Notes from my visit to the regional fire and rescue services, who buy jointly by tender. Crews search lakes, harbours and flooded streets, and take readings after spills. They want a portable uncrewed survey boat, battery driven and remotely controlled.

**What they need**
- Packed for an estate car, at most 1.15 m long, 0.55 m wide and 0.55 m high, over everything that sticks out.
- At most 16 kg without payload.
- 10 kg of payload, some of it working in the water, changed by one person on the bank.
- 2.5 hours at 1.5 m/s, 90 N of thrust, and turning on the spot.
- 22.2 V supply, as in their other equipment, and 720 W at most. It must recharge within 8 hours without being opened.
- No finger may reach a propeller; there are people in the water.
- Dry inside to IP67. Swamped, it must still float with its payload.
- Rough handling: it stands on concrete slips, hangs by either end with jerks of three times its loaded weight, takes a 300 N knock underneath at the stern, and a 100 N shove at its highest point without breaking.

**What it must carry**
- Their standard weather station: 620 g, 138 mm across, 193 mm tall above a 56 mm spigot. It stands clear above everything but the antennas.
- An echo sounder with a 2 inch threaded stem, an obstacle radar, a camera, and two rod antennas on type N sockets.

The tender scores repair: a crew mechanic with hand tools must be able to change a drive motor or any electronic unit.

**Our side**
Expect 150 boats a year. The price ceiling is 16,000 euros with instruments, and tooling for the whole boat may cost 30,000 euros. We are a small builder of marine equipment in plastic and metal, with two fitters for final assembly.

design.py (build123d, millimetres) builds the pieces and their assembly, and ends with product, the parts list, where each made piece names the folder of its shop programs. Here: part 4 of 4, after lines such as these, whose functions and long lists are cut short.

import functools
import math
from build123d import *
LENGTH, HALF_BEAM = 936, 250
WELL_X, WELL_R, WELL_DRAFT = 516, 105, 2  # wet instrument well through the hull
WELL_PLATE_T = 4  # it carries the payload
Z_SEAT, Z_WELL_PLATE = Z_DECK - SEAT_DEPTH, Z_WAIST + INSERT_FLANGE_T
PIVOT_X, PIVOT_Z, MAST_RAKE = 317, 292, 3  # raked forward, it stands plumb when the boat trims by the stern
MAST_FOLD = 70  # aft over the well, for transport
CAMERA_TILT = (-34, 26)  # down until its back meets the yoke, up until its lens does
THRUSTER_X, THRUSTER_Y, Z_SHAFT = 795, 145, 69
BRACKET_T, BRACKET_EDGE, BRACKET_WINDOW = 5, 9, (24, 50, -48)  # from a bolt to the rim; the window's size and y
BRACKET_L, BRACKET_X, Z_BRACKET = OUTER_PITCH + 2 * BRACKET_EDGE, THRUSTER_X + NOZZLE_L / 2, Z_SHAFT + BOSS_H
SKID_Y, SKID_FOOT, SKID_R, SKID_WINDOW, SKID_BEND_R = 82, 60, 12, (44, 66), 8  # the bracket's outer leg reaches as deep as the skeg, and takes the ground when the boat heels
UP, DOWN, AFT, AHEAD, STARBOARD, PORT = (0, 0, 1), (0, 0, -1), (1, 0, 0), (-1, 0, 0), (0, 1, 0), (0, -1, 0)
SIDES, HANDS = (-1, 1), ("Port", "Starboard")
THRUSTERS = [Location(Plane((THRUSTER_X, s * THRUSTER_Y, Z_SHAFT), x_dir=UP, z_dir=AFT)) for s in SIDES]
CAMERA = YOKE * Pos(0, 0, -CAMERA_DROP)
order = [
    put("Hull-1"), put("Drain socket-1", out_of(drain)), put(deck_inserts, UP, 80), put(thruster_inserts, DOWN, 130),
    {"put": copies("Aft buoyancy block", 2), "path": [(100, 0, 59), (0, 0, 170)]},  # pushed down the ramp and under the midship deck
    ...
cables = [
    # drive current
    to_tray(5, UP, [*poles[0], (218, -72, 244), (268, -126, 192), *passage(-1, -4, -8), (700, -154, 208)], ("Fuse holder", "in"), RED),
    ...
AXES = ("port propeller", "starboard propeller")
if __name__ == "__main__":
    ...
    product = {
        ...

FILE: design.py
        "joints": [
            *[{"name": name, "type": "hinge", "on": "boat", "moves": name.replace("propeller", "rotor"), "at": tuple(thruster.position), "axis": AFT} for name, thruster in zip(AXES, THRUSTERS)],
            {"name": "mast fold", "type": "hinge", "on": "boat", "moves": "mast", "at": (PIVOT_X, 0, PIVOT_Z), "axis": STARBOARD, "range": [0, MAST_FOLD], "holds_by": ["Knob washer-1", "Upright-1"]},
            {"name": "camera tilt", "type": "hinge", "on": "mast", "moves": "camera", "at": tuple(CAMERA.position), "axis": STARBOARD, "range": CAMERA_TILT, "holds_by": ["Thumb screw-1", "Camera yoke-1"]},
        ],
        "stops": [*[{"joint": "mast fold", "at": angle, "between": ["Stop pin-1", "Mast foot-1"]} for angle in (0, MAST_FOLD)],
                  *[{"joint": "camera tilt", "at": angle, "between": ["Camera-1", "Camera yoke-1"]} for angle in CAMERA_TILT]],
        # at 3600 rpm a thruster gives 45 N for 0.45 N m: 77 W in the jet, 8 lost at the guard and 25 at arms and vanes, with a propeller of 65 %
        "drives": [{"joint": name, "by": [f"{hand} thruster-1", f"{hand} rotor-1"], "rated": 0.5, "peak": 0.6, "speed": 3600 * 6, "brake": False} for hand, name in zip(HANDS, AXES)],
        "tools": [{"on": "Well plate-1", "at": (WELL_X, 0, Z_WELL_PLATE + WELL_PLATE_T), "payload_kg": 10}],
        "carries": [{"on": ["Well plate-1"], "newtons": 100}],
        "cables": cables,
        "order": order,
        "show": [
            {"move": {"mast fold": MAST_FOLD}, "seconds": 1}, {"move": {"mast fold": 0}, "seconds": 1},
            {"move": {"camera tilt": -30}, "seconds": 0.5}, {"move": {"camera tilt": 0}, "seconds": 0.5},
            {"move": {AXES[0]: 1440, AXES[1]: -1440}, "seconds": 2, "steady": True},  # ahead
            {"move": {AXES[0]: 2160, AXES[1]: -720}, "seconds": 1, "steady": True},  # turning on the spot
            {"move": {AXES[0]: 1440, AXES[1]: 0}, "seconds": 1, "steady": True},  # astern
        ],
        "spec": {
            "grams": 14500,
            "size": [None, 2 * HALF_BEAM, None], "volts": 22.2, "watts": 720, "ip": 67,
            "loads": [*[{"on": "Stern hoop-1", "newtons": 765, "way": way} for way in (UP, AFT)], {"on": "Pad eye-1", "newtons": 765, "way": UP}, {"on": "Battery pack-1", "newtons": 60, "way": UP},
                      *[{"on": f"{hand} thruster-1", "newtons": 45, "way": AHEAD} for hand in HANDS],
                      {"on": "Thruster bracket-2", "newtons": 300, "way": PORT, "at": (BRACKET_X, THRUSTER_Y + SKID_Y + BRACKET_T, 5)}],  # a knock on the skid
        },
    }
